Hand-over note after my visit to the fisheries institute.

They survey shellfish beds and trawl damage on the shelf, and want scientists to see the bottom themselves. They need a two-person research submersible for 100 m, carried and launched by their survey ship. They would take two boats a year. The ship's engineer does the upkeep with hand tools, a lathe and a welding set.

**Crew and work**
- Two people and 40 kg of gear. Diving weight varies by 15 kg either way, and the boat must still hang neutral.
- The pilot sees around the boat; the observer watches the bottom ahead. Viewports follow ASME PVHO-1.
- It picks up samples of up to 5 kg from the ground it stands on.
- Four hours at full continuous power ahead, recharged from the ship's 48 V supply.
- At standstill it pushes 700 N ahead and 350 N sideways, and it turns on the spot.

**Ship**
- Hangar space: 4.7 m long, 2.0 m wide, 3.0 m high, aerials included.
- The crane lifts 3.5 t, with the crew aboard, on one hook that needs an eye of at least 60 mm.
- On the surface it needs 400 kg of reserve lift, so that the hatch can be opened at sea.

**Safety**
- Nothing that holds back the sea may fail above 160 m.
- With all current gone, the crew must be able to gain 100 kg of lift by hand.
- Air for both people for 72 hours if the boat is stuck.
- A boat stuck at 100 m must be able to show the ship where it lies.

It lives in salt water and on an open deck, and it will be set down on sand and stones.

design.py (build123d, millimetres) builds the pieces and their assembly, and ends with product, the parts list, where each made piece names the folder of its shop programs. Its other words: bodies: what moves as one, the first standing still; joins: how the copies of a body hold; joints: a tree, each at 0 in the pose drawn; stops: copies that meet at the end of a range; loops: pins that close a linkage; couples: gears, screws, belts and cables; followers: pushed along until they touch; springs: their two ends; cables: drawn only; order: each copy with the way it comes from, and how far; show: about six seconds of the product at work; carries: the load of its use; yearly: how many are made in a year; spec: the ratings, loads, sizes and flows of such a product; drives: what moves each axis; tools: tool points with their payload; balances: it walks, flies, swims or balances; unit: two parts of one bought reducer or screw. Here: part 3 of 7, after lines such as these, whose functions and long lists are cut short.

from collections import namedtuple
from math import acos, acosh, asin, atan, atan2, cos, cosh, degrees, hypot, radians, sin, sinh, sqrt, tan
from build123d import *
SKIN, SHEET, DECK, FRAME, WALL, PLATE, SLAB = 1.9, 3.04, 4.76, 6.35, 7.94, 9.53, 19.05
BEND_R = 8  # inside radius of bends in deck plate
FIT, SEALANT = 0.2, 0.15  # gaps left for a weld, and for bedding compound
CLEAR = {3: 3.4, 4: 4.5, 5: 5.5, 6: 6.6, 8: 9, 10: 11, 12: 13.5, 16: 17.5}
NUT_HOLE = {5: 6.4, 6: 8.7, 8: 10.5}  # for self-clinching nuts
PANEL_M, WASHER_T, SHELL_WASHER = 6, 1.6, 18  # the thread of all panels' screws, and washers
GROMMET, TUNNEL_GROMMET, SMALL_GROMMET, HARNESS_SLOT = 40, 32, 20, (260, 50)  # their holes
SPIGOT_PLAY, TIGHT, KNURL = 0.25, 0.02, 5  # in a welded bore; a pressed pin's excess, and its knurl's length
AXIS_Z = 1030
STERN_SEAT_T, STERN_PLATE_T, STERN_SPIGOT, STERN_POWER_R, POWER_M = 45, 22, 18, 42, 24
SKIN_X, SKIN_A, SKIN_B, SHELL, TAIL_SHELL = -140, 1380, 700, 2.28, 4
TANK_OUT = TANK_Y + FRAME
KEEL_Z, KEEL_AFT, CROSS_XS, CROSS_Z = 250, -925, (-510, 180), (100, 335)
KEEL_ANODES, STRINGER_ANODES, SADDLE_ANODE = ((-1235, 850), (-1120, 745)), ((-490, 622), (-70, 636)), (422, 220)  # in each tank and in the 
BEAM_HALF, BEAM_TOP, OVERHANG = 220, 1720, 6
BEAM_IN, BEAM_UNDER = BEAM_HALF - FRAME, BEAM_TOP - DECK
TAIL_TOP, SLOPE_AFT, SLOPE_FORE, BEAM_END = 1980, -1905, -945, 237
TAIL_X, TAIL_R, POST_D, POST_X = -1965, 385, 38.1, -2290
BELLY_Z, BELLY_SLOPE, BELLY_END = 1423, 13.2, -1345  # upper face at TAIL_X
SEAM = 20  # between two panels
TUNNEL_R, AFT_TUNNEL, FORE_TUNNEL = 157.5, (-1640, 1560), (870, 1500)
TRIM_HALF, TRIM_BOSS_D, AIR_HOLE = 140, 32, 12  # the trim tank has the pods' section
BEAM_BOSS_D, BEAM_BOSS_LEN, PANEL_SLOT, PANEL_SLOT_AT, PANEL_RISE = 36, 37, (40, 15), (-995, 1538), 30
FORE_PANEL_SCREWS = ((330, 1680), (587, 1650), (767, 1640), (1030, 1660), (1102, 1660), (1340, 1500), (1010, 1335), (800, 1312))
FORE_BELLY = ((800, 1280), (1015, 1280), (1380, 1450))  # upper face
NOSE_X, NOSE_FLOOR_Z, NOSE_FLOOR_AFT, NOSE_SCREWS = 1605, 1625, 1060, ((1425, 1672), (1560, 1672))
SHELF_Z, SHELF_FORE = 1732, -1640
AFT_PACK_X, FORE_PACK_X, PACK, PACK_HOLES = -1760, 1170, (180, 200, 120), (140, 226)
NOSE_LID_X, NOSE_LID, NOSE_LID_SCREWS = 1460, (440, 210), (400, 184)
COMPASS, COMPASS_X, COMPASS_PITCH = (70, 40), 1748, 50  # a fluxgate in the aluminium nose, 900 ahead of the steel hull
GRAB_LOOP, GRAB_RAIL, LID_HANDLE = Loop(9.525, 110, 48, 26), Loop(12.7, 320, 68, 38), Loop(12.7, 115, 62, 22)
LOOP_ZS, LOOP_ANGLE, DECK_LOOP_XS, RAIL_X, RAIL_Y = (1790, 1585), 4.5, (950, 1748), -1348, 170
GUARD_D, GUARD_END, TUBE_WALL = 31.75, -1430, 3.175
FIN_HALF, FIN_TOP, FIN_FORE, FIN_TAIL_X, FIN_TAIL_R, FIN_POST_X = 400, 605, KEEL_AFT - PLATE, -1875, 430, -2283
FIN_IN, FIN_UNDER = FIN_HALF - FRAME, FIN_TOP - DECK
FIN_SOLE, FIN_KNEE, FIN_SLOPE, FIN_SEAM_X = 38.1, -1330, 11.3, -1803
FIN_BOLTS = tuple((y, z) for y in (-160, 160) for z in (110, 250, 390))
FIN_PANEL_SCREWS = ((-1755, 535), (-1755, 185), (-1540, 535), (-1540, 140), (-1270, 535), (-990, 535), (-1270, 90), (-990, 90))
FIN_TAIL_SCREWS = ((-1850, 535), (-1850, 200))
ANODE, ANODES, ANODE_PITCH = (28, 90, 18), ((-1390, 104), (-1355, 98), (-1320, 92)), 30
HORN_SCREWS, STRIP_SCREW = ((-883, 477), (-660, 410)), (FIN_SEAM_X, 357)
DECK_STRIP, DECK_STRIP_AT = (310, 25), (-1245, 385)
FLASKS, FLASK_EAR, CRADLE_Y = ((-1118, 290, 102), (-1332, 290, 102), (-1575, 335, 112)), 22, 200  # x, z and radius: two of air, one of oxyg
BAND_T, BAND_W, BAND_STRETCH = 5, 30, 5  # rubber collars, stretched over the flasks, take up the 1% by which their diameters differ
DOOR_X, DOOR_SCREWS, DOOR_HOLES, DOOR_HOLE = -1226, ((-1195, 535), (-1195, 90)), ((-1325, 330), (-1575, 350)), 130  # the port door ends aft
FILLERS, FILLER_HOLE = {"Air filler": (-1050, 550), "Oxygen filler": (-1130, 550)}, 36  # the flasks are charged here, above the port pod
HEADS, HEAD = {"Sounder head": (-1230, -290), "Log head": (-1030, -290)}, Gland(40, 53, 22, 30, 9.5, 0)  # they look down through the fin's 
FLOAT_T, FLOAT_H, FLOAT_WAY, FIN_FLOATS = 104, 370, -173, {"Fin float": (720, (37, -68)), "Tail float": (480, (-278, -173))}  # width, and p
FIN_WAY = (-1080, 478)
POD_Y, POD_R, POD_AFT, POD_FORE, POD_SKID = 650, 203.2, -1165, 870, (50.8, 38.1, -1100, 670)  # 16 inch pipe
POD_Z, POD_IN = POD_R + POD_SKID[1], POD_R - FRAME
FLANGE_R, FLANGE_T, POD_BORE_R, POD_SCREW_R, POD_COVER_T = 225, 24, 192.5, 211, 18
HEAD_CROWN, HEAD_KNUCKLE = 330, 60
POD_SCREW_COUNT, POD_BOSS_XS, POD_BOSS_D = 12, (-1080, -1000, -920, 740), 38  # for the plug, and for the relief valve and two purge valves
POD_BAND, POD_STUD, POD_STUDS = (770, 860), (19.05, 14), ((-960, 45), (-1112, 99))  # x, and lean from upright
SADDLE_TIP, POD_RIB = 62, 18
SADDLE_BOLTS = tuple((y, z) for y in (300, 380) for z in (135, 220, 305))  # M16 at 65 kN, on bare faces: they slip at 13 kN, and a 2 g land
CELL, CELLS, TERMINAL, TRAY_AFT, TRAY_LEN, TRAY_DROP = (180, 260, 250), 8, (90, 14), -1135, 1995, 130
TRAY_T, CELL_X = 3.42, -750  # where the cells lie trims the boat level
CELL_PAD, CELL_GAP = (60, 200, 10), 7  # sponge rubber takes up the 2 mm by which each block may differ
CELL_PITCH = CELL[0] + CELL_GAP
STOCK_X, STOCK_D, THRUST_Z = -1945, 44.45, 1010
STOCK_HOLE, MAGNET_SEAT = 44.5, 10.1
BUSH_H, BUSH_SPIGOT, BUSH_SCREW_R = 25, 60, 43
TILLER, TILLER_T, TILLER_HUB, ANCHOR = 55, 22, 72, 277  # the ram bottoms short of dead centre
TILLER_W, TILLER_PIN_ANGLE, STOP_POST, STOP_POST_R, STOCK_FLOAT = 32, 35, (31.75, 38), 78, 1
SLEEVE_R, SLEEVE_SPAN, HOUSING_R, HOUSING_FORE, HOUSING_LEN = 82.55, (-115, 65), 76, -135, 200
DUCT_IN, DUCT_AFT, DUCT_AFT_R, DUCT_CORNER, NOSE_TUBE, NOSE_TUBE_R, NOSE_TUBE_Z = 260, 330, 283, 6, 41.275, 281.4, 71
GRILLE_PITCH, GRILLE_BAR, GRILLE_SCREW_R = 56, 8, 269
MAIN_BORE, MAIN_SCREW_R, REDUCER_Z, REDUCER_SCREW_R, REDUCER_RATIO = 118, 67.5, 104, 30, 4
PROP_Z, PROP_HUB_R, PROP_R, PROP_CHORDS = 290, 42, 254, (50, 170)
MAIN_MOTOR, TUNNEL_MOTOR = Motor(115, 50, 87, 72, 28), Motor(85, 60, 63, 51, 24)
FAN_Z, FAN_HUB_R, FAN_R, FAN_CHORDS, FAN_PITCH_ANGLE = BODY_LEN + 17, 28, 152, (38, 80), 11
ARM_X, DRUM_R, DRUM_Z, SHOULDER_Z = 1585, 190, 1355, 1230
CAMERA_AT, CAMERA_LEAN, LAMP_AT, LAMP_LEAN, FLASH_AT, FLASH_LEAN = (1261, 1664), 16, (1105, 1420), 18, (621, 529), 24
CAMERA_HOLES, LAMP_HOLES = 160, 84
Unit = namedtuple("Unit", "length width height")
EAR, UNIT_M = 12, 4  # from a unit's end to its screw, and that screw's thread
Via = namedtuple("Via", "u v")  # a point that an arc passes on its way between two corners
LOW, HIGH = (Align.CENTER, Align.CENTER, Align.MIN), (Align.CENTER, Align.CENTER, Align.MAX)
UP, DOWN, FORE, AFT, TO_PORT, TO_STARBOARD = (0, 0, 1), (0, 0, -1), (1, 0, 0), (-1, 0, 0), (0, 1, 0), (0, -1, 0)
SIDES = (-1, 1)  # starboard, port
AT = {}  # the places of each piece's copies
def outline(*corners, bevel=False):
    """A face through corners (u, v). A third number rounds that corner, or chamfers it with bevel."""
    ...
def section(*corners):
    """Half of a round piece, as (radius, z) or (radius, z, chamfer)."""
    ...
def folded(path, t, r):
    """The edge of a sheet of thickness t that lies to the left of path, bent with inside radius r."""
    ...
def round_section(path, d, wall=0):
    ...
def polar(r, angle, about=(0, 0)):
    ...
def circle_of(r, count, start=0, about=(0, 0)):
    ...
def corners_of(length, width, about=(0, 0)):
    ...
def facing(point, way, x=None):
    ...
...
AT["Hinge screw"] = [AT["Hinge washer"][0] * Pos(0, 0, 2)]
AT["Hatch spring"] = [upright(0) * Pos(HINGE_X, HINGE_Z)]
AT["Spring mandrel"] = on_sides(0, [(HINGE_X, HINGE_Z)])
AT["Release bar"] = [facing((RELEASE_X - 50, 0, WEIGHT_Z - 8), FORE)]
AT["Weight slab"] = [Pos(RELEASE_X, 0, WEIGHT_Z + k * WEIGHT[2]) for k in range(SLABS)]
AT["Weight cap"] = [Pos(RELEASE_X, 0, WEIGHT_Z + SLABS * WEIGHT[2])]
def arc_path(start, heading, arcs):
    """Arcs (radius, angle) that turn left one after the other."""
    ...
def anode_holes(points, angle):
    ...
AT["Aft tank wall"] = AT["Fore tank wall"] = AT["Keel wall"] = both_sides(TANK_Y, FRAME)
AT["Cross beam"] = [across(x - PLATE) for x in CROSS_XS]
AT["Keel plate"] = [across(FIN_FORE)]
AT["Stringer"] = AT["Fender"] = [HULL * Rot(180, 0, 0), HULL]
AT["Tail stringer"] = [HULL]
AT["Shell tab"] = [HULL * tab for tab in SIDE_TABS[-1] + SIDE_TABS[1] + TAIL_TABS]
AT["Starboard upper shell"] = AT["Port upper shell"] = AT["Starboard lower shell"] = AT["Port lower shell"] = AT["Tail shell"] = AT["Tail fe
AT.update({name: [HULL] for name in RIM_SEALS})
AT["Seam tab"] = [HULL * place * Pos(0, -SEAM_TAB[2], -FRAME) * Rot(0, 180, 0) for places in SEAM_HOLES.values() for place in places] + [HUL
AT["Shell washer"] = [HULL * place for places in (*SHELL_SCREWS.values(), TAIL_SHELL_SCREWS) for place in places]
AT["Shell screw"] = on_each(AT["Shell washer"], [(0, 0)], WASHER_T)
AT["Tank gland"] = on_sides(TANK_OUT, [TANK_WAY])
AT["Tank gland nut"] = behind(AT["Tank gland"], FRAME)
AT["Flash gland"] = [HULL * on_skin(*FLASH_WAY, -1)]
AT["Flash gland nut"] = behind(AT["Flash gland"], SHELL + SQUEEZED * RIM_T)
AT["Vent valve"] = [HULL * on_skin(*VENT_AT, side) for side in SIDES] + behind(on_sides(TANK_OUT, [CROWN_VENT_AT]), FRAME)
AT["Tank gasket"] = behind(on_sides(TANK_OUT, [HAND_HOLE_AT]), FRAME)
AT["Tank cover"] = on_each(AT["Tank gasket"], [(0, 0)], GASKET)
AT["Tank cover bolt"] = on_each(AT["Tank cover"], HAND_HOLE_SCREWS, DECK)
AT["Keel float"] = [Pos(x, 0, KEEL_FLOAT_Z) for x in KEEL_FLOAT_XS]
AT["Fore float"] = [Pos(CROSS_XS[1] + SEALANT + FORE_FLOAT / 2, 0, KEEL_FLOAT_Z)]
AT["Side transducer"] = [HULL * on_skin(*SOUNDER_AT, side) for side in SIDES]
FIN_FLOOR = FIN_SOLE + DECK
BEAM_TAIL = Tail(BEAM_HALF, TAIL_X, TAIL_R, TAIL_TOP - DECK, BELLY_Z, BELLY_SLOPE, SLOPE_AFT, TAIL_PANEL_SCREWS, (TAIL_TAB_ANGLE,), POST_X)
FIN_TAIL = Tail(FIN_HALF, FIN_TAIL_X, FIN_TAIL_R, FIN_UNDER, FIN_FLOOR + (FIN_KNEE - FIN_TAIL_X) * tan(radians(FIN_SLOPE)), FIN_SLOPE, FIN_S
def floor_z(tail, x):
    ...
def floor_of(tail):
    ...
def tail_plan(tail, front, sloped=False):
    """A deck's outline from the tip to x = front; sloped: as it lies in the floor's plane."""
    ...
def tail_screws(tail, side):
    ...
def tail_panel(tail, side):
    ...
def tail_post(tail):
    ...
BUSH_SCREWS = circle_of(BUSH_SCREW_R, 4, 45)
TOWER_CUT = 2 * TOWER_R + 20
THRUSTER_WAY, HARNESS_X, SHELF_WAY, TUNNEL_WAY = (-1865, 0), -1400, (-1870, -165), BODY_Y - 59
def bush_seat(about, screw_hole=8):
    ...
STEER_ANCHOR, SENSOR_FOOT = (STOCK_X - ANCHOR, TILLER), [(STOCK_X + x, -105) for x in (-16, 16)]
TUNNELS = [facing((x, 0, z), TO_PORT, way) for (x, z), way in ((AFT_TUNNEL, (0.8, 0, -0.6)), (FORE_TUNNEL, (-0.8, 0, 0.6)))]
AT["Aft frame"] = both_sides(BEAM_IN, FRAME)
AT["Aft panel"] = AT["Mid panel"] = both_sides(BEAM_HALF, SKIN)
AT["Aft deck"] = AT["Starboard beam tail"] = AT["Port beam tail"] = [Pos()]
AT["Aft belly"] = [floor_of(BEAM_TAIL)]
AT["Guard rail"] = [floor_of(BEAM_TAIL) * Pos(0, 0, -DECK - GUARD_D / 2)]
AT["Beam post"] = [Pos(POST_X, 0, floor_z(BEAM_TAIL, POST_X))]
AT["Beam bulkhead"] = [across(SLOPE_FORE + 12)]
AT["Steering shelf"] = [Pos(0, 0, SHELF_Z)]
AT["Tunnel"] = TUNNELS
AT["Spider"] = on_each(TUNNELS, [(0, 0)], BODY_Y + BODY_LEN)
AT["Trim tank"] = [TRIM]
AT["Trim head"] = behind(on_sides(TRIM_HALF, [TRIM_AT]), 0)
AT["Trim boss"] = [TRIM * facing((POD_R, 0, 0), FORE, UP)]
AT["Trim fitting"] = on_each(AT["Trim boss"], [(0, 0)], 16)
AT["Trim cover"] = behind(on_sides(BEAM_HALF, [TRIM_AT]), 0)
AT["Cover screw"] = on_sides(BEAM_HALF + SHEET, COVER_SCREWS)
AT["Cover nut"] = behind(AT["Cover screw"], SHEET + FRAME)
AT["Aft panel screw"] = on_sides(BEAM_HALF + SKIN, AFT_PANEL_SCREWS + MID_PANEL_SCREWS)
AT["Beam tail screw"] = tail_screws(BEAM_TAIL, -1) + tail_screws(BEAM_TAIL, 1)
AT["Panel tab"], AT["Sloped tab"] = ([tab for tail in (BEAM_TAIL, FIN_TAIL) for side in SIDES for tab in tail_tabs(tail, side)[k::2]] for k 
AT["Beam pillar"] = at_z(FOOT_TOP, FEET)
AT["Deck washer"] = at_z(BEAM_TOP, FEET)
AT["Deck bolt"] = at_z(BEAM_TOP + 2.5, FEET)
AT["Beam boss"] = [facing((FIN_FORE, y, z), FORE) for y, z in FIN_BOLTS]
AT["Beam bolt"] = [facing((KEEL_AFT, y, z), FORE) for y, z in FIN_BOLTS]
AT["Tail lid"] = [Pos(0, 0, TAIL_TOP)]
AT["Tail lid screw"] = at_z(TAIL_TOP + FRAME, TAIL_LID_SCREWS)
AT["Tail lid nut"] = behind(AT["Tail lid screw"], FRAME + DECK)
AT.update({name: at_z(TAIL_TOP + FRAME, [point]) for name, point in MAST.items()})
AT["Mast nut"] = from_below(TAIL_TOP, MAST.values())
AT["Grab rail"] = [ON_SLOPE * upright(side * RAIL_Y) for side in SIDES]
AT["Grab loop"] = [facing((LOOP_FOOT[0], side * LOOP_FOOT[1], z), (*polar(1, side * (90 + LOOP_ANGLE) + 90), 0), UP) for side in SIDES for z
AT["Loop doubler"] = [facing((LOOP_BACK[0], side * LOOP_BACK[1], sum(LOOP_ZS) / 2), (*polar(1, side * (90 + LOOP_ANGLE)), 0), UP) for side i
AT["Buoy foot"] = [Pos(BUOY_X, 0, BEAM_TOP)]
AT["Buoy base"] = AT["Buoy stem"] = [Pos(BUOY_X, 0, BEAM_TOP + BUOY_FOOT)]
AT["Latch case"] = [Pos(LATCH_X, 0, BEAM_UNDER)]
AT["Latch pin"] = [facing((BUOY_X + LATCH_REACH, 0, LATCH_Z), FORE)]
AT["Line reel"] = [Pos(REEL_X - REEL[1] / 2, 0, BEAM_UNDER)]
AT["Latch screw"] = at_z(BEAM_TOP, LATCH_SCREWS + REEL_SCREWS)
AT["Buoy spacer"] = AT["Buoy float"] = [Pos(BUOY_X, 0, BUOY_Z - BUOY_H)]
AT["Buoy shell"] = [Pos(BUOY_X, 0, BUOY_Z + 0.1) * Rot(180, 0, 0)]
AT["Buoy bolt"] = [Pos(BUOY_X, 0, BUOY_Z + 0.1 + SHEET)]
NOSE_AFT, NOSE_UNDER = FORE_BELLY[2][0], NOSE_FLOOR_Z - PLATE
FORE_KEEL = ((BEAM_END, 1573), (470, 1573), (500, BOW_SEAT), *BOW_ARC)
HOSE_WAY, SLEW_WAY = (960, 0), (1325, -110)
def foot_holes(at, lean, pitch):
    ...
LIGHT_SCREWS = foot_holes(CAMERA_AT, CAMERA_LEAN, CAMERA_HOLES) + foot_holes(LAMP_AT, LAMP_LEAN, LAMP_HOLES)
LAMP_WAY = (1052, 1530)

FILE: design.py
def make_fore_frame():
    with BuildPart() as frame:
        with BuildSketch():
            add(outline(*FORE_KEEL, (*FORE_BELLY[1], BEND_R + 1), FORE_BELLY[2], (NOSE_AFT, NOSE_UNDER), (NOSE_X, NOSE_UNDER), (NOSE_X, BEAM_UNDER), (BEAM_END, BEAM_UNDER)))
            holes(2 * (TUNNEL_R + SHEET + FIT), FORE_TUNNEL)
            add(outline((1040, 1482, 10), (1285, 1482, 10), (1285, 1620, 10), (1040, 1620, 10)), mode=Mode.SUBTRACT)  # way in for the power pack
            holes(PANEL_M, *FORE_PANEL_SCREWS, *NOSE_SCREWS)
            holes(NUT_HOLE[8], *LIGHT_SCREWS)
        extrude(amount=FRAME)
    return frame.part


def make_fore_panel():
    with BuildPart() as panel:
        with BuildSketch():
            add(outline(*FORE_KEEL[:-1], (FORE_KEEL[-1][0], FORE_KEEL[-1][1] + 4), (FORE_BELLY[1][0], FORE_BELLY[1][1] + 4, 20), (NOSE_AFT, FORE_BELLY[2][1] + 4, 4), (NOSE_AFT, BEAM_UNDER - 12, 4), (BEAM_END, BEAM_UNDER - 12, 4)))
            holes(2 * TUNNEL_R, FORE_TUNNEL)
            holes(CLEAR[PANEL_M], *FORE_PANEL_SCREWS)
            holes(CLEAR[8], *LIGHT_SCREWS)
            holes(SMALL_GROMMET, LAMP_WAY)
        extrude(amount=SKIN)
    return panel.part


def nose_plan(aft, half):
    return outline((aft, half), (aft, -half), (NOSE_X, -half), Via(NOSE_X + half, 0), (NOSE_X, half))


CAMERA_WAY, COMPASS_SCREWS = (880, -150), circle_of(COMPASS_PITCH / 2, 2, 90, (COMPASS_X, 0))


def make_fore_deck():
    with BuildPart() as deck:
        with BuildSketch():
            add(nose_plan(BEAM_END, BEAM_HALF + OVERHANG))
            holes(TOWER_CUT, (0, 0))
            with Locations((NOSE_LID_X, 0)):
                RectangleRounded(NOSE_LID[0] - 20, NOSE_LID[1] - 50, 30, mode=Mode.SUBTRACT)  # way in to the slew
            holes(NUT_HOLE[PANEL_M], *corners_of(*NOSE_LID_SCREWS, (NOSE_LID_X, 0)))
            holes(GROMMET, CAMERA_WAY)
            holes(CLEAR[PANEL_M], *COMPASS_SCREWS)
            holes(CLEAR[12], *FEET[4:])
            holes(AIR_HOLE, *corners_of(600, 300, (NOSE_AFT, 0)))  # let the air out
            holes(GRAB_LOOP.rod + FIT, *[(x + side * GRAB_LOOP.span / 2, 0) for x in DECK_LOOP_XS for side in SIDES])
        extrude(amount=DECK)
    return deck.part


def make_nose_lid():
    with BuildPart() as lid:
        with BuildSketch():
            RectangleRounded(*NOSE_LID, 20)
            holes(CLEAR[PANEL_M], *corners_of(*NOSE_LID_SCREWS))
        extrude(amount=SHEET)
    return lid.part


def make_fore_belly():
    with BuildPart() as belly:
        extrude(Plane.XZ * folded(FORE_BELLY[::-1], DECK, BEND_R), BEAM_HALF + OVERHANG, both=True)
        with BuildSketch(Plane.XY.offset(FORE_BELLY[0][1])):
            with Locations(HOSE_WAY):
                SlotOverall(*HARNESS_SLOT, rotation=90)
        extrude(amount=-DECK, mode=Mode.SUBTRACT)
    return belly.part


def make_nose_bulkhead():
    with BuildPart() as bulkhead:
        with BuildSketch():
            with Locations((0, (FORE_BELLY[2][1] + NOSE_UNDER) / 2)):
                Rectangle(2 * BEAM_IN - FIT, NOSE_UNDER - FORE_BELLY[2][1])
        extrude(amount=FRAME)
    return bulkhead.part


def make_nose_floor():
    with BuildPart() as floor:
        with BuildSketch():
            add(nose_plan(NOSE_FLOOR_AFT, BEAM_IN - FIT / 2))
            bush_seat((ARM_X, 0))
            holes(6, *corners_of(*PACK_HOLES, (FORE_PACK_X, 0)))
            holes(60, SLEW_WAY)
            holes(2 * AIR_HOLE, *circle_of(DRUM_R - 30, 4, 45, (ARM_X, 0)))
        extrude(amount=-PLATE)
    return floor.part


def make_nose_band():
    aft, r = NOSE_AFT + 4, BEAM_HALF
    with BuildPart() as band:
        with BuildSketch(Plane.XY.offset(NOSE_UNDER)):
            add(nose_plan(aft, r + DECK))
            add(nose_plan(aft - 1, r), mode=Mode.SUBTRACT)
        extrude(amount=BEAM_UNDER - 1 - NOSE_UNDER)
        drill(CLEAR[PANEL_M], DECK, *on_sides(r + DECK, NOSE_SCREWS))
    return band.part


def make_drum():
    return make_ring(2 * DRUM_R, 2 * (DRUM_R - SHEET), NOSE_UNDER - DRUM_Z)


def make_drum_floor():
    with BuildPart() as floor:
        with BuildSketch():
            Circle(DRUM_R - SHEET - FIT)
            bush_seat((0, 0))
            holes(30, (0, 140), (0, -140))  # drains
        extrude(amount=PLATE)
    return floor.part


def make_compass():
    with BuildPart() as compass:
        Cylinder(COMPASS[0] / 2, COMPASS[1], align=HIGH)
        drill(PANEL_M, 10, *[(0, y) for _, y in COMPASS_SCREWS])
    return compass.part


def lean(at, angle, y):
    """A unit's foot on the starboard side: z outward, y up along the unit."""
    return upright(-y) * Pos(*at) * Rot(0, 0, angle)


AT["Fore frame"] = both_sides(BEAM_IN, FRAME)
AT["Fore panel"] = both_sides(BEAM_HALF, SKIN)
AT["Fore panel screw"] = on_sides(BEAM_HALF + SKIN, FORE_PANEL_SCREWS)
AT["Fore deck"] = [Pos(0, 0, BEAM_UNDER)]
AT["Nose lid"] = [Pos(NOSE_LID_X, 0, BEAM_TOP)]
AT["Nose lid screw"] = on_each(AT["Nose lid"], corners_of(*NOSE_LID_SCREWS), SHEET)
AT["Nose lid nut"] = behind(AT["Nose lid screw"], SHEET + DECK)
AT["Fore belly"] = AT["Nose band"] = [Pos()]
AT["Nose band screw"] = on_sides(BEAM_HALF + DECK, NOSE_SCREWS)
AT["Nose bulkhead"] = [across(NOSE_AFT - FRAME)]
AT["Nose floor"] = [Pos(0, 0, NOSE_FLOOR_Z)]
AT["Drum"] = AT["Drum floor"] = [Pos(ARM_X, 0, DRUM_Z)]
AT["Grab loop"] += [upright(0) * Pos(x, BEAM_UNDER) for x in DECK_LOOP_XS]
AT["Camera"] = [lean(CAMERA_AT, CAMERA_LEAN, BEAM_HALF + SKIN)]
AT["Lamp"] = [lean(LAMP_AT, LAMP_LEAN, BEAM_HALF + SKIN)]
AT["Light screw"] = on_sides(BEAM_HALF + SKIN + 8, LIGHT_SCREWS, [-1])
AT["Light nut"] = behind(AT["Light screw"], 8 + SKIN + FRAME)
AT["Compass"] = [Pos(COMPASS_X, 0, BEAM_UNDER)]
AT["Compass screw"] = at_z(BEAM_TOP, COMPASS_SCREWS)


# ---------------------------------------------------------------- Fin

FIN_UNITS = {"Echo sounder": ((-1520, -320), Unit(110, 70, 34)), "Log": ((-1840, -290), Unit(100, 70, 48))}
FIN_DECK_WAYS = [(x, y + 70) for (x, y), _ in FIN_UNITS.values()]
FIN_BOTTOM = ((FIN_TAIL_X, FIN_TAIL.floor), (FIN_KNEE, FIN_FLOOR, BEND_R + 1))
FLASK_SCREWS = [(x, z + way * (r + FLASK_EAR)) for x, z, r in FLASKS for way in SIDES]
ANODE_SCREWS = anode_holes(ANODES, 90)
HORN = ((FIN_FORE, 300), (-575, 385, 10), (-575, 434, 10), (FIN_FORE, 525))


def ears(unit, about=(0, 0)):
    return [(about[0] + way * (unit.length / 2 + EAR), about[1]) for way in SIDES]


def make_fin_frame():
    with BuildPart() as frame:
        with BuildSketch():
            add(outline(*FIN_BOTTOM, (FIN_FORE, FIN_FLOOR), *HORN, (FIN_FORE, FIN_UNDER), (FIN_TAIL_X, FIN_UNDER)))
            add(outline((-1710, 205, 30), (-1330, 135, 30), (-1010, 135, 30), (-1010, 505, 30), (-1710, 505, 30)), mode=Mode.SUBTRACT)
            holes(PANEL_M, *FIN_PANEL_SCREWS, *FIN_TAIL_SCREWS, *HORN_SCREWS, *DOOR_SCREWS, STRIP_SCREW)
            holes(NUT_HOLE[8], *ANODE_SCREWS)
            holes(CLEAR[16], *FILLERS.values())
        extrude(amount=FRAME)
    return frame.part


def fin_side():
    aft, fore = FIN_SEAM_X + SEAM / 2, FIN_FORE - SEAM
    add(outline((aft, floor_z(FIN_TAIL, aft) + 4, 4), (FIN_KNEE, FIN_FLOOR + 4, 20), (fore, FIN_FLOOR + 4, 4), (fore, FIN_UNDER - 12, 4), (aft, FIN_UNDER - 12, 4)))
    holes(CLEAR[PANEL_M], *FIN_PANEL_SCREWS)
    holes(GROMMET, FIN_WAY)


def make_fin_panel():
    with BuildPart() as panel:
        with BuildSketch():
            fin_side()
            holes(CLEAR[8], *ANODE_SCREWS)
        extrude(amount=SKIN)
    return panel.part


def make_fin_door():
    (aft, top), (fore, _) = ANODES[0], ANODES[-1]
    with BuildPart() as door:
        with BuildSketch():
            fin_side()
            split(bisect_by=Plane.YZ.offset(DOOR_X - 1), keep=Keep.BOTTOM)
            with Locations(((aft + fore) / 2, top - ANODE[1] / 2)):
                RectangleRounded(fore - aft + ANODE[0] + 10, 2 * ANODE[1] + 10, 8, mode=Mode.SUBTRACT)  # clears the anodes
            holes(DOOR_HOLE, *DOOR_HOLES)
        extrude(amount=SKIN)
    return door.part


def make_filler_panel():
    with BuildPart() as panel:
        with BuildSketch():
            fin_side()
            split(bisect_by=Plane.YZ.offset(DOOR_X + 1))
            holes(CLEAR[PANEL_M], *DOOR_SCREWS)
            holes(FILLER_HOLE, *FILLERS.values())
        extrude(amount=SKIN)
    return panel.part


def make_horn_panel():
    aft, fore = FIN_FORE + SEAM, -620
    edge = lambda a, b, x: a[1] + (b[1] - a[1]) * (x - a[0]) / (b[0] - a[0])
    with BuildPart() as panel:
        with BuildSketch():
            add(outline(*[(x, edge(*HORN[:2], x) + 8, 4) for x in (aft, fore)], *[(x, edge(*HORN[2:], x) - 8, 4) for x in (fore, aft)]))
            holes(CLEAR[PANEL_M], *HORN_SCREWS)
        extrude(amount=SKIN)
    return panel.part


def make_seam_strip():
    low, high = floor_z(FIN_TAIL, FIN_SEAM_X) + 6, FIN_UNDER - 12
    with BuildPart() as strip:
        with BuildSketch():
            with Locations((FIN_SEAM_X, (low + high) / 2)):
                RectangleRounded(SEAM - 2, high - low, 3)
            holes(CLEAR[PANEL_M], STRIP_SCREW)
        extrude(amount=SHEET)
    return strip.part

def make_corner_strip():
    low, high = FIN_FLOOR + 4, FIN_TOP + 8
    with BuildPart() as strip:
        with BuildSketch():
            with Locations((FIN_FORE, (low + high) / 2)):
                RectangleRounded(2 * SEAM - 2, high - low, 8)
        extrude(amount=FRAME)
    return strip.part


def make_deck_strip():
    with BuildPart() as strip:
        with BuildSketch():
            SlotOverall(*DECK_STRIP)
        extrude(amount=PLATE)
    return strip.part


def make_fin_deck():
    share = sqrt(1 - ((AXIS_Z - FIN_TOP) / SKIN_B) ** 2)
    with BuildPart() as deck:
        with BuildSketch():
            add(tail_plan(FIN_TAIL, FIN_FORE - SEAM))
            with Locations((SKIN_X, 0)):
                Ellipse(SKIN_A * share + 9, SKIN_B * share + 5, mode=Mode.SUBTRACT)
            bush_seat((STOCK_X, 0), NUT_HOLE[8])
            holes(NUT_HOLE[6], *[p for at, unit in FIN_UNITS.values() for p in ears(unit, at)])
            holes(SMALL_GROMMET, *FIN_DECK_WAYS)
            holes(AIR_HOLE, *corners_of(500, 240, (FIN_TAIL_X, 0)))  # let the air out
        extrude(amount=DECK)
    return deck.part


def make_fin_bottom():
    with BuildPart() as bottom:
        extrude(Plane.XZ * folded(((FIN_FORE, FIN_FLOOR), (FIN_KNEE, FIN_FLOOR), FIN_BOTTOM[0]), DECK, BEND_R), FIN_HALF + OVERHANG, both=True)
        extrude(floor_of(FIN_TAIL) * tail_plan(FIN_TAIL, FIN_TAIL_X + 20, sloped=True), DECK, dir=-Plane(floor_of(FIN_TAIL)).z_dir)
        drill(60, DECK, *at_z(FIN_FLOOR, corners_of(200, 180, (-1130, 0))))  # flood holes
        drill(HEAD.d + 0.5, DECK, *at_z(FIN_FLOOR, HEADS.values()))
    return bottom.part


def make_fin_bulkhead():
    half = FIN_IN - FIT / 2
    with BuildPart() as bulkhead:
        with BuildSketch():
            add(outline((-half, FIN_FLOOR), (half, FIN_FLOOR), (half, FIN_UNDER - 20), (-half, FIN_UNDER - 20)))
            holes(1166, (0, AXIS_Z))  # clears the tanks
            holes(BEAM_BOSS_D + FIT, *FIN_BOLTS)
            holes(180, (0, 250))
        extrude(amount=PLATE)
    return bulkhead.part


def make_flask_cradle():
    aft, fore = -1712, FIN_FORE - PLATE
    with BuildPart() as cradle:
        with BuildSketch():
            add(outline((aft, floor_z(FIN_TAIL, aft)), FIN_BOTTOM[1], (fore, FIN_FLOOR), (fore, 445), (-1420, 445, 60), (-1500, 485, 60), (aft, 485, 90)))
            (x0, z0, r0), (x1, _, _), (x2, z2, r2) = FLASKS
            with Locations(((x0 + x1) / 2, z0)):  # the fore flask slides aft in this, and comes out by the door
                SlotCenterToCenter(x0 - x1, 2 * (r0 + BAND_T), mode=Mode.SUBTRACT)
            holes(2 * (r2 + BAND_T), (x2, z2))
            holes(NUT_HOLE[8], *FLASK_SCREWS)
        extrude(amount=FRAME)
    return cradle.part


def make_fin_post():
    return tail_post(FIN_TAIL)


def make_starboard_fin_tail():
    return tail_panel(FIN_TAIL, -1)


def make_port_fin_tail():
    return tail_panel(FIN_TAIL, 1)


def make_fin_gusset():
    with BuildPart() as gusset:
        with BuildSketch():
            add(outline((0, 0), (140, 0), (140, 10), (25, 92, 12), (0, 92, 8)))
        extrude(amount=PLATE)
    return gusset.part


def skid(length):
    with BuildPart() as bar:
        with BuildSketch():
            RectangleRounded(*POD_SKID[:2], 2 * TUBE_WALL)
            RectangleRounded(POD_SKID[0] - 2 * TUBE_WALL, POD_SKID[1] - 2 * TUBE_WALL, TUBE_WALL, mode=Mode.SUBTRACT)
        extrude(amount=length)
    return bar.part


def make_fin_skid():
    return skid(FIN_FORE - FIN_KNEE - 20)


def make_flask(r):  # with its valve and reducer
    with BuildPart() as flask:
        revolve(section((0, -560), (r, -560, 45), (r, 110, 55), (20, 110), (20, 160, 3), (0, 160)), Axis.Z)
        with BuildSketch():
            RectangleRounded(50, 2 * (r + FLASK_EAR + 10), 10)
            holes(CLEAR[8], *circle_of(r + FLASK_EAR, 2, 90))
        extrude(amount=6)
    return flask.part


def make_collar(r):
    return make_ring(2 * (r + BAND_T) + 0.6, 2 * r - BAND_STRETCH, BAND_W)


def make_head():
    return make_stud_unit((HEAD.d - 5, 0), (HEAD.d - 5, HEAD.height, 6), stud=HEAD.thread, thread=HEAD.d)


def make_float(*size):
    with BuildPart() as block:
        Box(*size, align=LOW)
    return block.part


def make_anode():
    with BuildPart() as anode:
        with BuildSketch():
            RectangleRounded(*ANODE[:2], 8)
            holes(CLEAR[8], *circle_of(ANODE_PITCH / 2, 2, 90))
        extrude(amount=ANODE[2])
        chamfer(anode.faces().sort_by(Axis.Z)[-1].outer_wire().edges(), 3)
    return anode.part


AT["Fin frame"] = both_sides(FIN_IN, FRAME)
AT["Fin panel"], AT["Fin door"] = ([place] for place in both_sides(FIN_HALF, SKIN))
AT["Filler panel"] = AT["Fin door"]
AT["Grommet"] = [*on_sides(FIN_HALF + SKIN, [FIN_WAY]), Pos(*CAMERA_WAY, BEAM_TOP), floor_of(BEAM_TAIL) * from_below(-DECK, [((THRUSTER_WAY[0] - TAIL_X) / cos(radians(BELLY_SLOPE)), 0)])[0]]
AT["Tunnel grommet"] = [tunnel * facing((TUNNEL_R - 0.5, 0, TUNNEL_WAY), AFT) for tunnel in TUNNELS]
AT["Slot liner"] = [floor_of(BEAM_TAIL) * from_below(-DECK, [((HARNESS_X - TAIL_X) / cos(radians(BELLY_SLOPE)), 0)])[0], *from_below(FORE_BELLY[0][1] - DECK, [HOSE_WAY])]
AT["Small grommet"] = [*at_z(FIN_TOP, FIN_DECK_WAYS), *on_sides(BEAM_HALF + SKIN, [LAMP_WAY])]
AT["Horn panel"], AT["Seam strip"] = both_sides(FIN_HALF, SKIN), both_sides(FIN_HALF, SHEET)
AT["Corner strip"] = both_sides(FIN_HALF, FRAME)
AT["Deck strip"] = [Pos(DECK_STRIP_AT[0], side * DECK_STRIP_AT[1], FIN_TOP) for side in SIDES]
AT["Fin panel screw"] = on_sides(FIN_HALF + SKIN, FIN_PANEL_SCREWS + HORN_SCREWS) + on_sides(FIN_HALF + SKIN, DOOR_SCREWS, [1]) + on_sides(FIN_HALF + SHEET, [STRIP_SCREW])
AT["Fin deck"] = [Pos(0, 0, FIN_UNDER)]
AT["Fin bottom"] = AT["Starboard fin tail"] = AT["Port fin tail"] = [Pos()]
AT["Fin tail screw"] = tail_screws(FIN_TAIL, -1) + tail_screws(FIN_TAIL, 1)
AT["Fin bulkhead"] = [across(FIN_FORE - PLATE)]
AT["Flask cradle"] = both_sides(CRADLE_Y - FRAME, FRAME)
AT["Air flask"], AT["Oxygen flask"] = (on_sides(CRADLE_Y, [(x, z) for x, z, _ in flasks], [1]) for flasks in (FLASKS[:2], FLASKS[2:]))
AT["Flask screw"] = on_sides(CRADLE_Y + 6, FLASK_SCREWS, [1])
AT["Flask nut"] = behind(AT["Flask screw"], 6 + FRAME)
AT["Air collar"], AT["Oxygen collar"] = ([flask * Pos(0, 0, z) for flask in AT[name] for z in (-BAND_W, (FRAME - BAND_W) / 2 - 2 * CRADLE_Y)] for name in ("Air flask", "Oxygen flask"))
AT.update({name: on_sides(FIN_HALF, [point], [1]) for name, point in FILLERS.items()})
AT["Filler nut"] = behind(on_sides(FIN_HALF, FILLERS.values(), [1]), FRAME)
AT.update({name: from_below(FIN_SOLE, [point]) for name, point in HEADS.items()})
AT["Head nut"] = at_z(FIN_FLOOR, HEADS.values())
AT.update({name: [floor_of(FIN_TAIL) * Pos(x, 0, SEALANT) for x in xs] for name, (_, xs) in FIN_FLOATS.items()})
AT["Fin post"] = [Pos(FIN_POST_X, 0, floor_z(FIN_TAIL, FIN_POST_X))]
AT["Fin gusset"] = [upright(-330) * Pos(-1430, FIN_TOP)]
AT["Fin skid"] = [across(FIN_KNEE + 15) * Pos(side * (FIN_HALF - POD_SKID[0] / 2), FIN_SOLE / 2) for side in SIDES]
AT["Anode"] = on_sides(FIN_HALF + SKIN, ANODES, [-1]) + on_sides(FIN_HALF, ANODES, [1])
AT["Anode screw"] = on_each(AT["Anode"], anode_holes([(0, 0)], 90), ANODE[2])
AT["Anode nut"] = behind(on_sides(FIN_IN, ANODE_SCREWS), 0)
AT.update({name: at_z(FIN_TOP, [at]) for name, (at, _) in FIN_UNITS.items()})
AT["Sounder screw"] = at_z(FIN_TOP + 4, [p for at, unit in FIN_UNITS.values() for p in ears(unit, at)])
AT["Sounder nut"] = behind(AT["Sounder screw"], 4 + DECK)


# ---------------------------------------------------------------- Battery pods, with z along them and y up

PODS = [Pos(0, side * POD_Y, POD_Z) * across(0) for side in SIDES]
POD_SCREWS = circle_of(POD_SCREW_R, POD_SCREW_COUNT)
RAIL_ANGLE, RAIL_CORNER, TRAY_SCREW = (38.1, DECK), 97.63, (116, 30)
KEEPER_D, KEEPER_H = 10, 4  # the shoulders under whose heads the tray's fore end slides
KEEPERS = [(side * TRAY_SCREW[0], TRAY_AFT + TRAY_LEN - TRAY_SCREW[1]) for side in SIDES]
TRAY_FLOOR = TRAY_T - TRAY_DROP
STRAP_SPAN = (CELL_X - CELL[0] / 2 - CELL_GAP, CELL_X - CELL[0] / 2 + CELLS * CELL_PITCH)
STRAP_SCREWS = [(0, STRAP_SPAN[0] - 34), (0, STRAP_SPAN[1] + 34)]
POD_UNITS = {"Pod fuse": (Unit(90, 50, 45), -955), "Recombiner": (Unit(90, 70, 60), 770), "Pod sensor": (Unit(70, 50, 40), -1050)}
POD_UNIT_SCREWS = [p for unit, along in POD_UNITS.values() for p in ears(unit, (0, along))]
FLASH_Y = POD_Y + PLATE / 2


def in_pod(y, points):
    """Places at height y in a pod, facing up, for points (across, along)."""
    return [facing((x, y, z), (0, 1, 0), (1, 0, 0)) for x, z in points]


def make_pod_tube():
    with BuildPart() as tube:
        with BuildSketch(Plane.XY.offset(POD_AFT)):
            Circle(POD_R)
            holes(2 * POD_IN, (0, 0))
        extrude(amount=POD_FORE - POD_AFT)
        drill(POD_BOSS_D, 12, *in_pod(POD_R + 1, [(0, x) for x in POD_BOSS_XS]))
    return tube.part


def head_line(out=0):
    """The head's section as corners, out from its inside; z = 0 at the rim."""
    angle = degrees(asin((POD_IN - HEAD_KNUCKLE) / (HEAD_CROWN - HEAD_KNUCKLE)))
    centre, knuckle = (0, (HEAD_CROWN - HEAD_KNUCKLE) * cos(radians(angle))), (POD_IN - HEAD_KNUCKLE, 0)
    crown = [polar(HEAD_CROWN + out, angle * share - 90, centre) for share in (0, 0.5, 1)]
    return (0, crown[0][1]), Via(*crown[1]), crown[2], Via(*polar(HEAD_KNUCKLE + out, (angle - 90) / 2, knuckle)), (POD_IN + out, 0)


def make_pod_head():
    with BuildPart() as head:
        revolve(section(*head_line(), *head_line(FRAME)[::-1]), Axis.Z)
    return head.part


def make_pod_flange(stock=0):
    bore = POD_BORE_R - stock
    with BuildPart() as flange:
        revolve(section((FLANGE_R, 0, 1), (bore, 0, 2 + stock), (bore, -FLANGE_T, 1 + stock), (FLANGE_R, -FLANGE_T, 1)), Axis.Z)
        drill(10, FLANGE_T, *POD_SCREWS)
    return flange.part


def make_pod_cover():
    r = POD_BORE_R - SPIGOT_PLAY
    with BuildPart() as cover:
        revolve(section((0, POD_COVER_T), (0, -4), (170, -4), (170, -20, 1), (r, -20, 1.5), *seal_groove(r, -14, 4, SPIGOT_PLAY), (r, 0), (FLANGE_R, 0, 0.5), (FLANGE_R, POD_COVER_T - 4, 1), (190, POD_COVER_T - 4), (186, POD_COVER_T)), Axis.Z)
        drill(CLEAR[10], POD_COVER_T - 4, *at_z(POD_COVER_T - 4, POD_SCREWS))
    return cover.part


def shouldered_boss(d, thread):
    with BuildPart() as boss:
        revolve(section((0, 16), (0, -8), (d / 2 - 0.1, -8, 0.5), (d / 2 - 0.1, 0), (d / 2 + 6, 0), (d / 2 + 6, 16, 1)), Axis.Z)
        drill(thread, 24, (0, 0, 16))
    return boss.part


def make_pod_boss():
    return shouldered_boss(POD_BOSS_D, POWER_M)


def make_pod_band():
    return make_ring(2 * (POD_R + FIT + SHEET), 2 * (POD_R + FIT), POD_BAND[1] - POD_BAND[0])


def make_pod_stud():
    return make_ring(POD_STUD[0], 0, POD_STUD[1])


def make_skid_gusset():
    """It runs on as a rib round the pod's outer side, and meets the saddle's tip."""
    side, about, r = POD_Y + POD_SKID[0] / 2 + 0.05, (POD_Y, POD_Z), POD_R + FIT
    start, end = -degrees(acos((side - POD_Y) / r)), SADDLE_TIP - 0.05
    with BuildPart() as gusset:
        with BuildSketch():
            add(outline((side, 8), (side + 25, 8, 10), polar(r + POD_RIB, -55, about), Via(*polar(r + POD_RIB, 0, about)), polar(r + POD_RIB, end, about), polar(r, end, about), Via(*polar(r, 0, about)), polar(r, start, about)))
        extrude(amount=PLATE)
    return gusset.part


def make_pod_skid():
    return skid(POD_SKID[3] - POD_SKID[2])


def make_pod_saddle():
    about, r = (POD_Y, POD_Z), POD_R + FIT
    with BuildPart() as saddle:
        with BuildSketch():
            add(outline((275, CROSS_Z[0], 12), polar(r + 24, 222, about), polar(r, 222, about), Via(*polar(r, 140, about)), polar(r, SADDLE_TIP, about), polar(r + POD_RIB, SADDLE_TIP, about), Via(*polar(r + 24, 100, about)), polar(r + 28, 135, about), (275, CROSS_Z[1], 12)))
            holes(CLEAR[16], *SADDLE_BOLTS)
            holes(8, *anode_holes([SADDLE_ANODE], 90))
        extrude(amount=PLATE)
    return saddle.part


def make_tray_rail():
    leg, t = RAIL_ANGLE
    with BuildPart() as rail:
        with BuildSketch():
            add(outline((0, 0), (leg, 0), (leg, t), (t, t), (t, leg), (0, leg)))
        extrude(amount=TRAY_LEN)
        drill(NUT_HOLE[6], t, *[facing((TRAY_SCREW[0] - RAIL_CORNER, 0, z), (0, -1, 0)) for z in (TRAY_SCREW[1], TRAY_LEN - TRAY_SCREW[1])])
    return rail.part


def make_cell_tray():
    half = CELL[1] / 2 + 4
    with BuildPart() as tray:
        extrude(Plane.XY.offset(TRAY_AFT) * folded(((half, TRAY_FLOOR + 42), (half, TRAY_FLOOR), (-half, TRAY_FLOOR), (-half, TRAY_FLOOR + 42)), TRAY_T, 4), TRAY_LEN, dir=UP)
        drill(CLEAR[6], TRAY_T, *in_pod(TRAY_FLOOR, [(side * TRAY_SCREW[0], TRAY_AFT + TRAY_SCREW[1]) for side in SIDES]))
        drill(NUT_HOLE[6], TRAY_T, *in_pod(TRAY_FLOOR, STRAP_SCREWS + POD_UNIT_SCREWS))
        drill(20, TRAY_T, *in_pod(TRAY_FLOOR, [(0, TRAY_AFT + 25)]))  # for the hook of the tackle that draws it out
        with BuildSketch(*in_pod(TRAY_FLOOR, [(x, z + TRAY_SCREW[1]) for x, z in KEEPERS])):
            SlotCenterToCenter(2 * TRAY_SCREW[1] + 4, KEEPER_D + 2, rotation=90)
        extrude(amount=-TRAY_T, mode=Mode.SUBTRACT)
    return tray.part


def make_tray_keeper():
    with BuildPart() as keeper:
        revolve(section((0, -10), (3, -10, 0.5), (3, 0), (KEEPER_D / 2, 0), (KEEPER_D / 2, KEEPER_H), (9, KEEPER_H, 1), (9, KEEPER_H + 5, 1), (0, KEEPER_H + 5)), Axis.Z)
        hexagon(4, KEEPER_H + 2, 3, Mode.SUBTRACT)
    return keeper.part


def make_cell_strap():
    (a, b), top = STRAP_SPAN, CELL[2] + CELL_GAP
    with BuildPart() as strap:
        extrude(Plane.XZ * folded(((a - 55, 0), (a, 0), (a, top), (b, top), (b, 0), (b + 55, 0)), TRAY_T, 4), 35, both=True)
        drill(CLEAR[6], TRAY_T, *at_z(TRAY_T, [(x, 0) for _, x in STRAP_SCREWS]))
    return strap.part


def make_cell():
    with BuildPart() as cell:
        Box(CELL[1], CELL[0], CELL[2], align=LOW)
        chamfer(cell.faces().sort_by(Axis.Z)[-1].edges(), 4)
        with Locations(*[(side * TERMINAL[0], 0, CELL[2]) for side in SIDES]):
            Cylinder(9, TERMINAL[1], align=LOW)
    return cell.part


def make_cell_pad():
    with BuildPart() as pad:
        Box(*CELL_PAD, align=LOW)
    return pad.part


def cell_pads(pod):
    """One stands on the tray between every two blocks; under the strap there is one at each end, and one over every pair."""
    (aft, fore), middle = STRAP_SPAN, TRAY_FLOOR + CELL[2] / 2
    joints = [CELL_X + (k + 0.5) * CELL_PITCH for k in range(CELLS - 1)]
    between = [Pos(0, TRAY_FLOOR + CELL_PAD[1] / 2, x - CELL_PAD[2] / 2) for x in joints]
    ends = [Pos(0, middle, aft), facing((0, middle, fore), DOWN, FORE)]
    return [pod * place for place in between + ends + behind(in_pod(TRAY_FLOOR + CELL[2] + CELL_GAP, [(0, x) for x in joints[::2]]), 0)]


FLASH_SCREWS = foot_holes(FLASH_AT, FLASH_LEAN, CAMERA_HOLES)


def make_flash_bracket():
    foot = POD_Z + POD_R
    (x0, z0), (x1, z1) = FLASH_SCREWS
    with BuildPart() as bracket:
        with BuildSketch():
            add(outline((x0 + 40, foot), (x1 - 10, foot), (x1 - 30, z1 - 70, 20), (x1 + 28, z1 - 8, 14), (x1 + 8, z1 + 26, 14), (x0 - 28, z0 + 6, 14), (x0 - 8, z0 - 26, 14), (x0 + 40, z0 - 26, 10)))
            holes(8, *FLASH_SCREWS)
        extrude(amount=PLATE)
    return bracket.part


POD_ENDS = [pod * Pos(0, 0, POD_AFT - FLANGE_T) * Rot(180, 0, 0) for pod in PODS]
POD_BOSSES = [pod * place for pod in PODS for place in in_pod(POD_R, [(0, x) for x in POD_BOSS_XS])]
AT["Pod tube"] = AT["Cell tray"] = PODS
AT["Pod head"] = [pod * Pos(0, 0, POD_FORE) * Rot(180, 0, 0) for pod in PODS]
AT["Pod flange"] = AT["Pod cover"] = POD_ENDS
AT["Pod seal"] = on_each(POD_ENDS, [(0, 0)], -11.3)
AT["Pod screw"] = on_each(POD_ENDS, POD_SCREWS, POD_COVER_T - 4)
AT["Pod boss"] = POD_BOSSES
AT["Pod plug"] = [boss * Pos(0, 0, 16) * Rot(0, 0, 90 + 90 * side) for boss, side in zip(POD_BOSSES[::4], SIDES)]
AT["Relief valve"] = on_each(POD_BOSSES[1::4], [(0, 0)], 16)
AT["Purge valve"] = on_each(POD_BOSSES[2:4] + POD_BOSSES[6:], [(0, 0)], 16)
AT["Pod skid"] = [pod * Pos(0, -POD_R - POD_SKID[1] / 2, POD_SKID[2]) for pod in PODS]
AT["Pod saddle"] = [facing((x + PLATE, 0, 0), AFT, TO_STARBOARD) for x in CROSS_XS] + [across(x) for x in CROSS_XS]
AT["Skid gusset"] = AT["Pod saddle"]
AT["Pod band"] = [pod * Pos(0, 0, POD_BAND[0]) for pod in PODS]
AT["Pod stud"] = [pod * Rot(0, 0, 90 - side * tilt) * facing((POD_R - 0.04, 0, x), FORE) for pod, side in zip(PODS, SIDES) for x, tilt in POD_STUDS]
AT["Saddle bolt"] = [facing((x + PLATE, side * y, z), FORE) for side in SIDES for x in CROSS_XS for y, z in SADDLE_BOLTS]
AT["Saddle nut"] = behind(AT["Saddle bolt"], 2 * PLATE)
HULL_ANODES = [place * Rot(0, 0, 90) for place in (*on_sides(TANK_OUT, KEEL_ANODES[:1]), *from_below(AXIS_Z - DECK / 2, [(x, side * y) for side in SIDES for x, y in STRINGER_ANODES]), *behind(on_sides(TANK_OUT, KEEL_ANODES[1:]), FRAME))]
HULL_ANODES += [across(x + PLATE) * Pos(side * SADDLE_ANODE[0], SADDLE_ANODE[1]) for side in SIDES for x in CROSS_XS]
AT["Anode"] += HULL_ANODES
AT["Hull anode screw"] = on_each(HULL_ANODES, anode_holes([(0, 0)], 90), ANODE[2])
AT["Tray rail"] = [pod * place for pod in PODS for place in (Pos(-RAIL_CORNER, -TRAY_DROP, TRAY_AFT) * Rot(0, 0, 180), Pos(RAIL_CORNER, -TRAY_DROP, TRAY_AFT + TRAY_LEN) * Rot(180, 0, 0))]
AT["Tray screw"] = [pod * place for pod in PODS for place in in_pod(TRAY_FLOOR, [(side * TRAY_SCREW[0], TRAY_AFT + TRAY_SCREW[1]) for side in SIDES])]
AT["Tray keeper"] = [pod * place for pod in PODS for place in in_pod(-TRAY_DROP, KEEPERS)]
AT["Rail nut"] = [nut for screw, keeper in zip(AT["Tray screw"], AT["Tray keeper"]) for nut in behind([screw], TRAY_T + RAIL_ANGLE[1]) + behind([keeper], RAIL_ANGLE[1])]
AT["Cell"] = [pod * place for pod in PODS for place in in_pod(TRAY_FLOOR, [(0, CELL_X + k * CELL_PITCH) for k in range(CELLS)])]
AT["Cell pad"] = [pad for pod in PODS for pad in cell_pads(pod)]
AT["Cell strap"] = [Pos(0, side * POD_Y, POD_Z + TRAY_FLOOR) for side in SIDES]
AT["Strap screw"] = [pod * place for pod in PODS for place in in_pod(TRAY_FLOOR + TRAY_T, STRAP_SCREWS)]
AT.update({name: [pod * in_pod(TRAY_FLOOR, [(0, along)])[0] for pod in PODS] for name, (_, along) in POD_UNITS.items()})
AT["Pod unit screw"] = [pod * place for pod in PODS for place in in_pod(TRAY_FLOOR + 4, POD_UNIT_SCREWS)]
AT["Tray nut"] = behind([pod * place for pod in PODS for place in in_pod(TRAY_FLOOR, STRAP_SCREWS + POD_UNIT_SCREWS)], TRAY_T)
AT["Flash bracket"] = [upright(PLATE - FLASH_Y)]
AT["Flash"] = [lean(FLASH_AT, FLASH_LEAN, FLASH_Y)]
AT["Flash screw"] = on_sides(FLASH_Y + 8, FLASH_SCREWS, [-1])


# ---------------------------------------------------------------- Main thruster: z aft from the stock, x up

THRUST = facing((STOCK_X, 0, THRUST_Z), AFT, UP)
MOTOR = THRUST * Pos(0, 0, HOUSING_FORE)
MAIN_SCREWS, REDUCER_SCREWS = circle_of(MAIN_SCREW_R, 6, 30), circle_of(REDUCER_SCREW_R, 4, 45)
SLEEVE_SCREWS = [facing((*polar(SLEEVE_R, a), -70), (*polar(1, a), 0)) for a in (45, 135, 225, 315)]
STOCK_FOOT = SLEEVE_R - FRAME + FIT  # from the thruster's axis
TILLER_Z, COLLAR_T = SHELF_Z + BUSH_H, 12
SPIGOT_LEN = 20
ROTOR_KEY, SHAFT_KEY = (5, 20, 120, 3), (6, 28, 159, 3.5)  # DIN 6885: width, length, middle, depth in the shaft

PROP_PIN_Z, FAN_PIN_Z, PLUG_R, FAN_PLUG_R = PROP_Z + 13, FAN_Z + 9, 41, 31
MAIN_PLUG, TUNNEL_PLUG, POD_PLUG = (44, 95, POWER_M), (24, 45, 16), (44, 56, POWER_M)  # diameter, height, thread


def make_motor_sleeve():
    with BuildPart() as sleeve:
        (fore, aft), bore = SLEEVE_SPAN, SLEEVE_R - FRAME
        revolve(section((SLEEVE_R, fore, 0.5), (SLEEVE_R, aft, 0.5), (bore, aft, 1), (bore, fore, 1)), Axis.Z)
        drill(STOCK_HOLE, 20, facing((SLEEVE_R, 0, 0), FORE), facing((-SLEEVE_R, 0, 0), AFT))
        drill(CLEAR[8], 10, *SLEEVE_SCREWS)
    return sleeve.part


def make_upper_stock():
    top = TILLER_Z + TILLER_T - THRUST_Z
    with BuildPart() as stock:
        Cylinder(STOCK_D / 2, top - STOCK_FOOT, align=HIGH)
        cross_hole(10, -TILLER_T / 2, STOCK_D, TILLER_PIN_ANGLE)
        blind(MAGNET_SEAT, 3, (0, 0))  # for the angle sensor's magnet
    return stock.part


def make_lower_stock():
    return make_ring(STOCK_D, 0, THRUST_Z - STOCK_FOOT - FIN_TOP + 30)


def make_stock_collar():
    with BuildPart() as collar:
        revolve(section((32, 0, 1), (32, COLLAR_T, 1), (STOCK_D / 2 + 0.1, COLLAR_T, 0.5), (STOCK_D / 2 + 0.1, 0, 0.5)), Axis.Z)
    return collar.part


def make_stock_bush():
    r = STOCK_D / 2 + 0.15
    with BuildPart() as bush:
        revolve(section((r, BUSH_H, 1), (r, -SPIGOT_LEN, 1), (BUSH_SPIGOT / 2, -SPIGOT_LEN, 1), (BUSH_SPIGOT / 2, 0), (55, 0, 0.5), (55, 15, 1), (33, 15), (33, BUSH_H, 1)), Axis.Z)
        drill(CLEAR[8], 15, *at_z(15, BUSH_SCREWS))
    return bush.part


def make_tiller():
    with BuildPart() as tiller:
        with BuildSketch():
            Circle(TILLER_HUB / 2)
            with Locations((0, TILLER / 2)):
                SlotCenterToCenter(TILLER, TILLER_W, rotation=90)
            fillet([v for v in tiller_corners()], 8)
            holes(STOCK_D + 0.1, (0, 0))
            holes(12, (0, TILLER))
        extrude(amount=TILLER_T)
        cross_hole(10, TILLER_T / 2, TILLER_HUB + 2, TILLER_PIN_ANGLE)
    return tiller.part


def tiller_corners():
    return [v for v in vertices() if abs(abs(v.X) - TILLER_W / 2) < 0.01 and v.Y < TILLER - 1]


def make_stop_post():
    return make_ring(STOP_POST[0], 0, STOP_POST[1])


def stop_posts(x, z, swing):
    """Where the tiller's end meets them."""
    lag = degrees(acos((TILLER**2 + STOP_POST_R**2 - ((TILLER_W + STOP_POST[0] + 0.06) / 2) ** 2) / (2 * TILLER * STOP_POST_R)))
    return at_z(z, [polar(STOP_POST_R, 90 + way * (swing + lag), (x, 0)) for way in SIDES])


def make_ram_anchor():
    height = BUSH_H + TILLER_T
    with BuildPart() as anchor:
        revolve(section((0, 0), (20, 0, 1), (20, height, 1), (0, height)), Axis.Z)
        tap(12, 22, (0, 0, height))
    return anchor.part


def make_anchor_rib():
    with BuildPart() as rib:
        with BuildSketch():
            add(outline((0, 0), (160, 0), (160, 20, 10), (0, 36)))
        extrude(amount=PLATE)
    return rib.part


SENSOR_Z = TILLER_Z + TILLER_T + 2
SENSOR_H, SENSOR_HOLES = 30, ((-11, 0), (11, 0))


def make_sensor_bracket():
    top = SENSOR_Z + SENSOR_H - SHELF_Z
    with BuildPart() as bracket:
        extrude(Plane.YZ * folded(((-120, 0), (-75, 0), (-75, top), (20, top)), SHEET, 4), 28, both=True)
        drill(CLEAR[6], SHEET, *at_z(SHEET, [(x - STOCK_X, y) for x, y in SENSOR_FOOT]))
        drill(CLEAR[5], SHEET, *at_z(top + SHEET, SENSOR_HOLES))
    return bracket.part


def make_angle_sensor():
    with BuildPart() as sensor:
        Cylinder(19, SENSOR_H, align=LOW)
        drill(5, 10, *at_z(SENSOR_H, SENSOR_HOLES))
    return sensor.part


DUCT_SKIN = ((DUCT_IN, DUCT_AFT - SHEET), (DUCT_AFT_R - SHEET, DUCT_AFT - SHEET), (299.5, NOSE_TUBE_Z + 10.2))  # inside, as (radius, z)
GRILLE_SCREWS = circle_of(GRILLE_SCREW_R, 8, 22.5)
LINER_SPAN = (NOSE_TUBE_Z + 7, DUCT_AFT - SHEET)


def make_duct_skin():
    with BuildPart() as skin:
        revolve(Plane.XZ * folded(DUCT_SKIN, SHEET, DUCT_CORNER), Axis.Z)
        drill(NUT_HOLE[5], SHEET, *at_z(DUCT_AFT, GRILLE_SCREWS))
    return skin.part


def make_duct_liner():
    length = LINER_SPAN[1] - LINER_SPAN[0]
    with BuildPart() as liner:
        Cylinder(DUCT_IN + SKIN, length, rotation=(0, 0, 90), align=LOW)
        Cylinder(DUCT_IN, length, rotation=(0, 0, 90), align=LOW, mode=Mode.SUBTRACT)
        cross_hole(10, 40, 3 * DUCT_IN)  # lets the sea in behind it
    return liner.part


def make_duct_nose():
    """Half of the hoop."""
    path = arc_path((NOSE_TUBE_R, 0), 90, [(NOSE_TUBE_R, 180)])
    with BuildPart() as nose:
        revolve(round_section(path, NOSE_TUBE, TUBE_WALL), Axis.Z, 180)
    return nose.part


def duct_arm(*corners):
    """A plate in (radius, z) that ends on the duct's nose."""
    with BuildPart() as arm:
        with BuildSketch():
            add(outline(*corners))
            holes(NOSE_TUBE + 2 * FIT, (NOSE_TUBE_R, NOSE_TUBE_Z))
        extrude(amount=PLATE)
    return arm.part


def make_duct_lug():
    return duct_arm((225, STOCK_D / 2), (325, STOCK_D / 2), (NOSE_TUBE_R + 18, NOSE_TUBE_Z - 8), (NOSE_TUBE_R - 18, NOSE_TUBE_Z - 8))


def make_duct_stay():
    return duct_arm((SLEEVE_R, -108), (NOSE_TUBE_R + 14, NOSE_TUBE_Z - 32, 10), (NOSE_TUBE_R + 14, NOSE_TUBE_Z - 8), (NOSE_TUBE_R - 18, NOSE_TUBE_Z - 8), (SLEEVE_R, -66))


def make_grille():
    count = round(2 * DUCT_IN / GRILLE_PITCH)
    with BuildSketch() as mesh:
        with GridLocations(GRILLE_PITCH, GRILLE_PITCH, count, count):
            Rectangle(GRILLE_PITCH - GRILLE_BAR, GRILLE_PITCH - GRILLE_BAR)
        Circle(DUCT_IN, mode=Mode.INTERSECT)
    with BuildPart() as grille:
        with BuildSketch():
            Circle(DUCT_AFT_R - 3)
            add([f for f in mesh.sketch.faces() if f.area > 400], mode=Mode.SUBTRACT)
            holes(CLEAR[5], *GRILLE_SCREWS)
        extrude(amount=DECK)
    return grille.part


def stator_seat(motor):
    """Corners of a housing's bore behind the stator, from the bearing's seat to the stator's shoulder."""
    r, end = motor.od / 2 + 0.025, motor.z + motor.stack
    return (r - 2, end + 8 + (motor is MAIN_MOTOR)), (r - 2, end), (r, end)
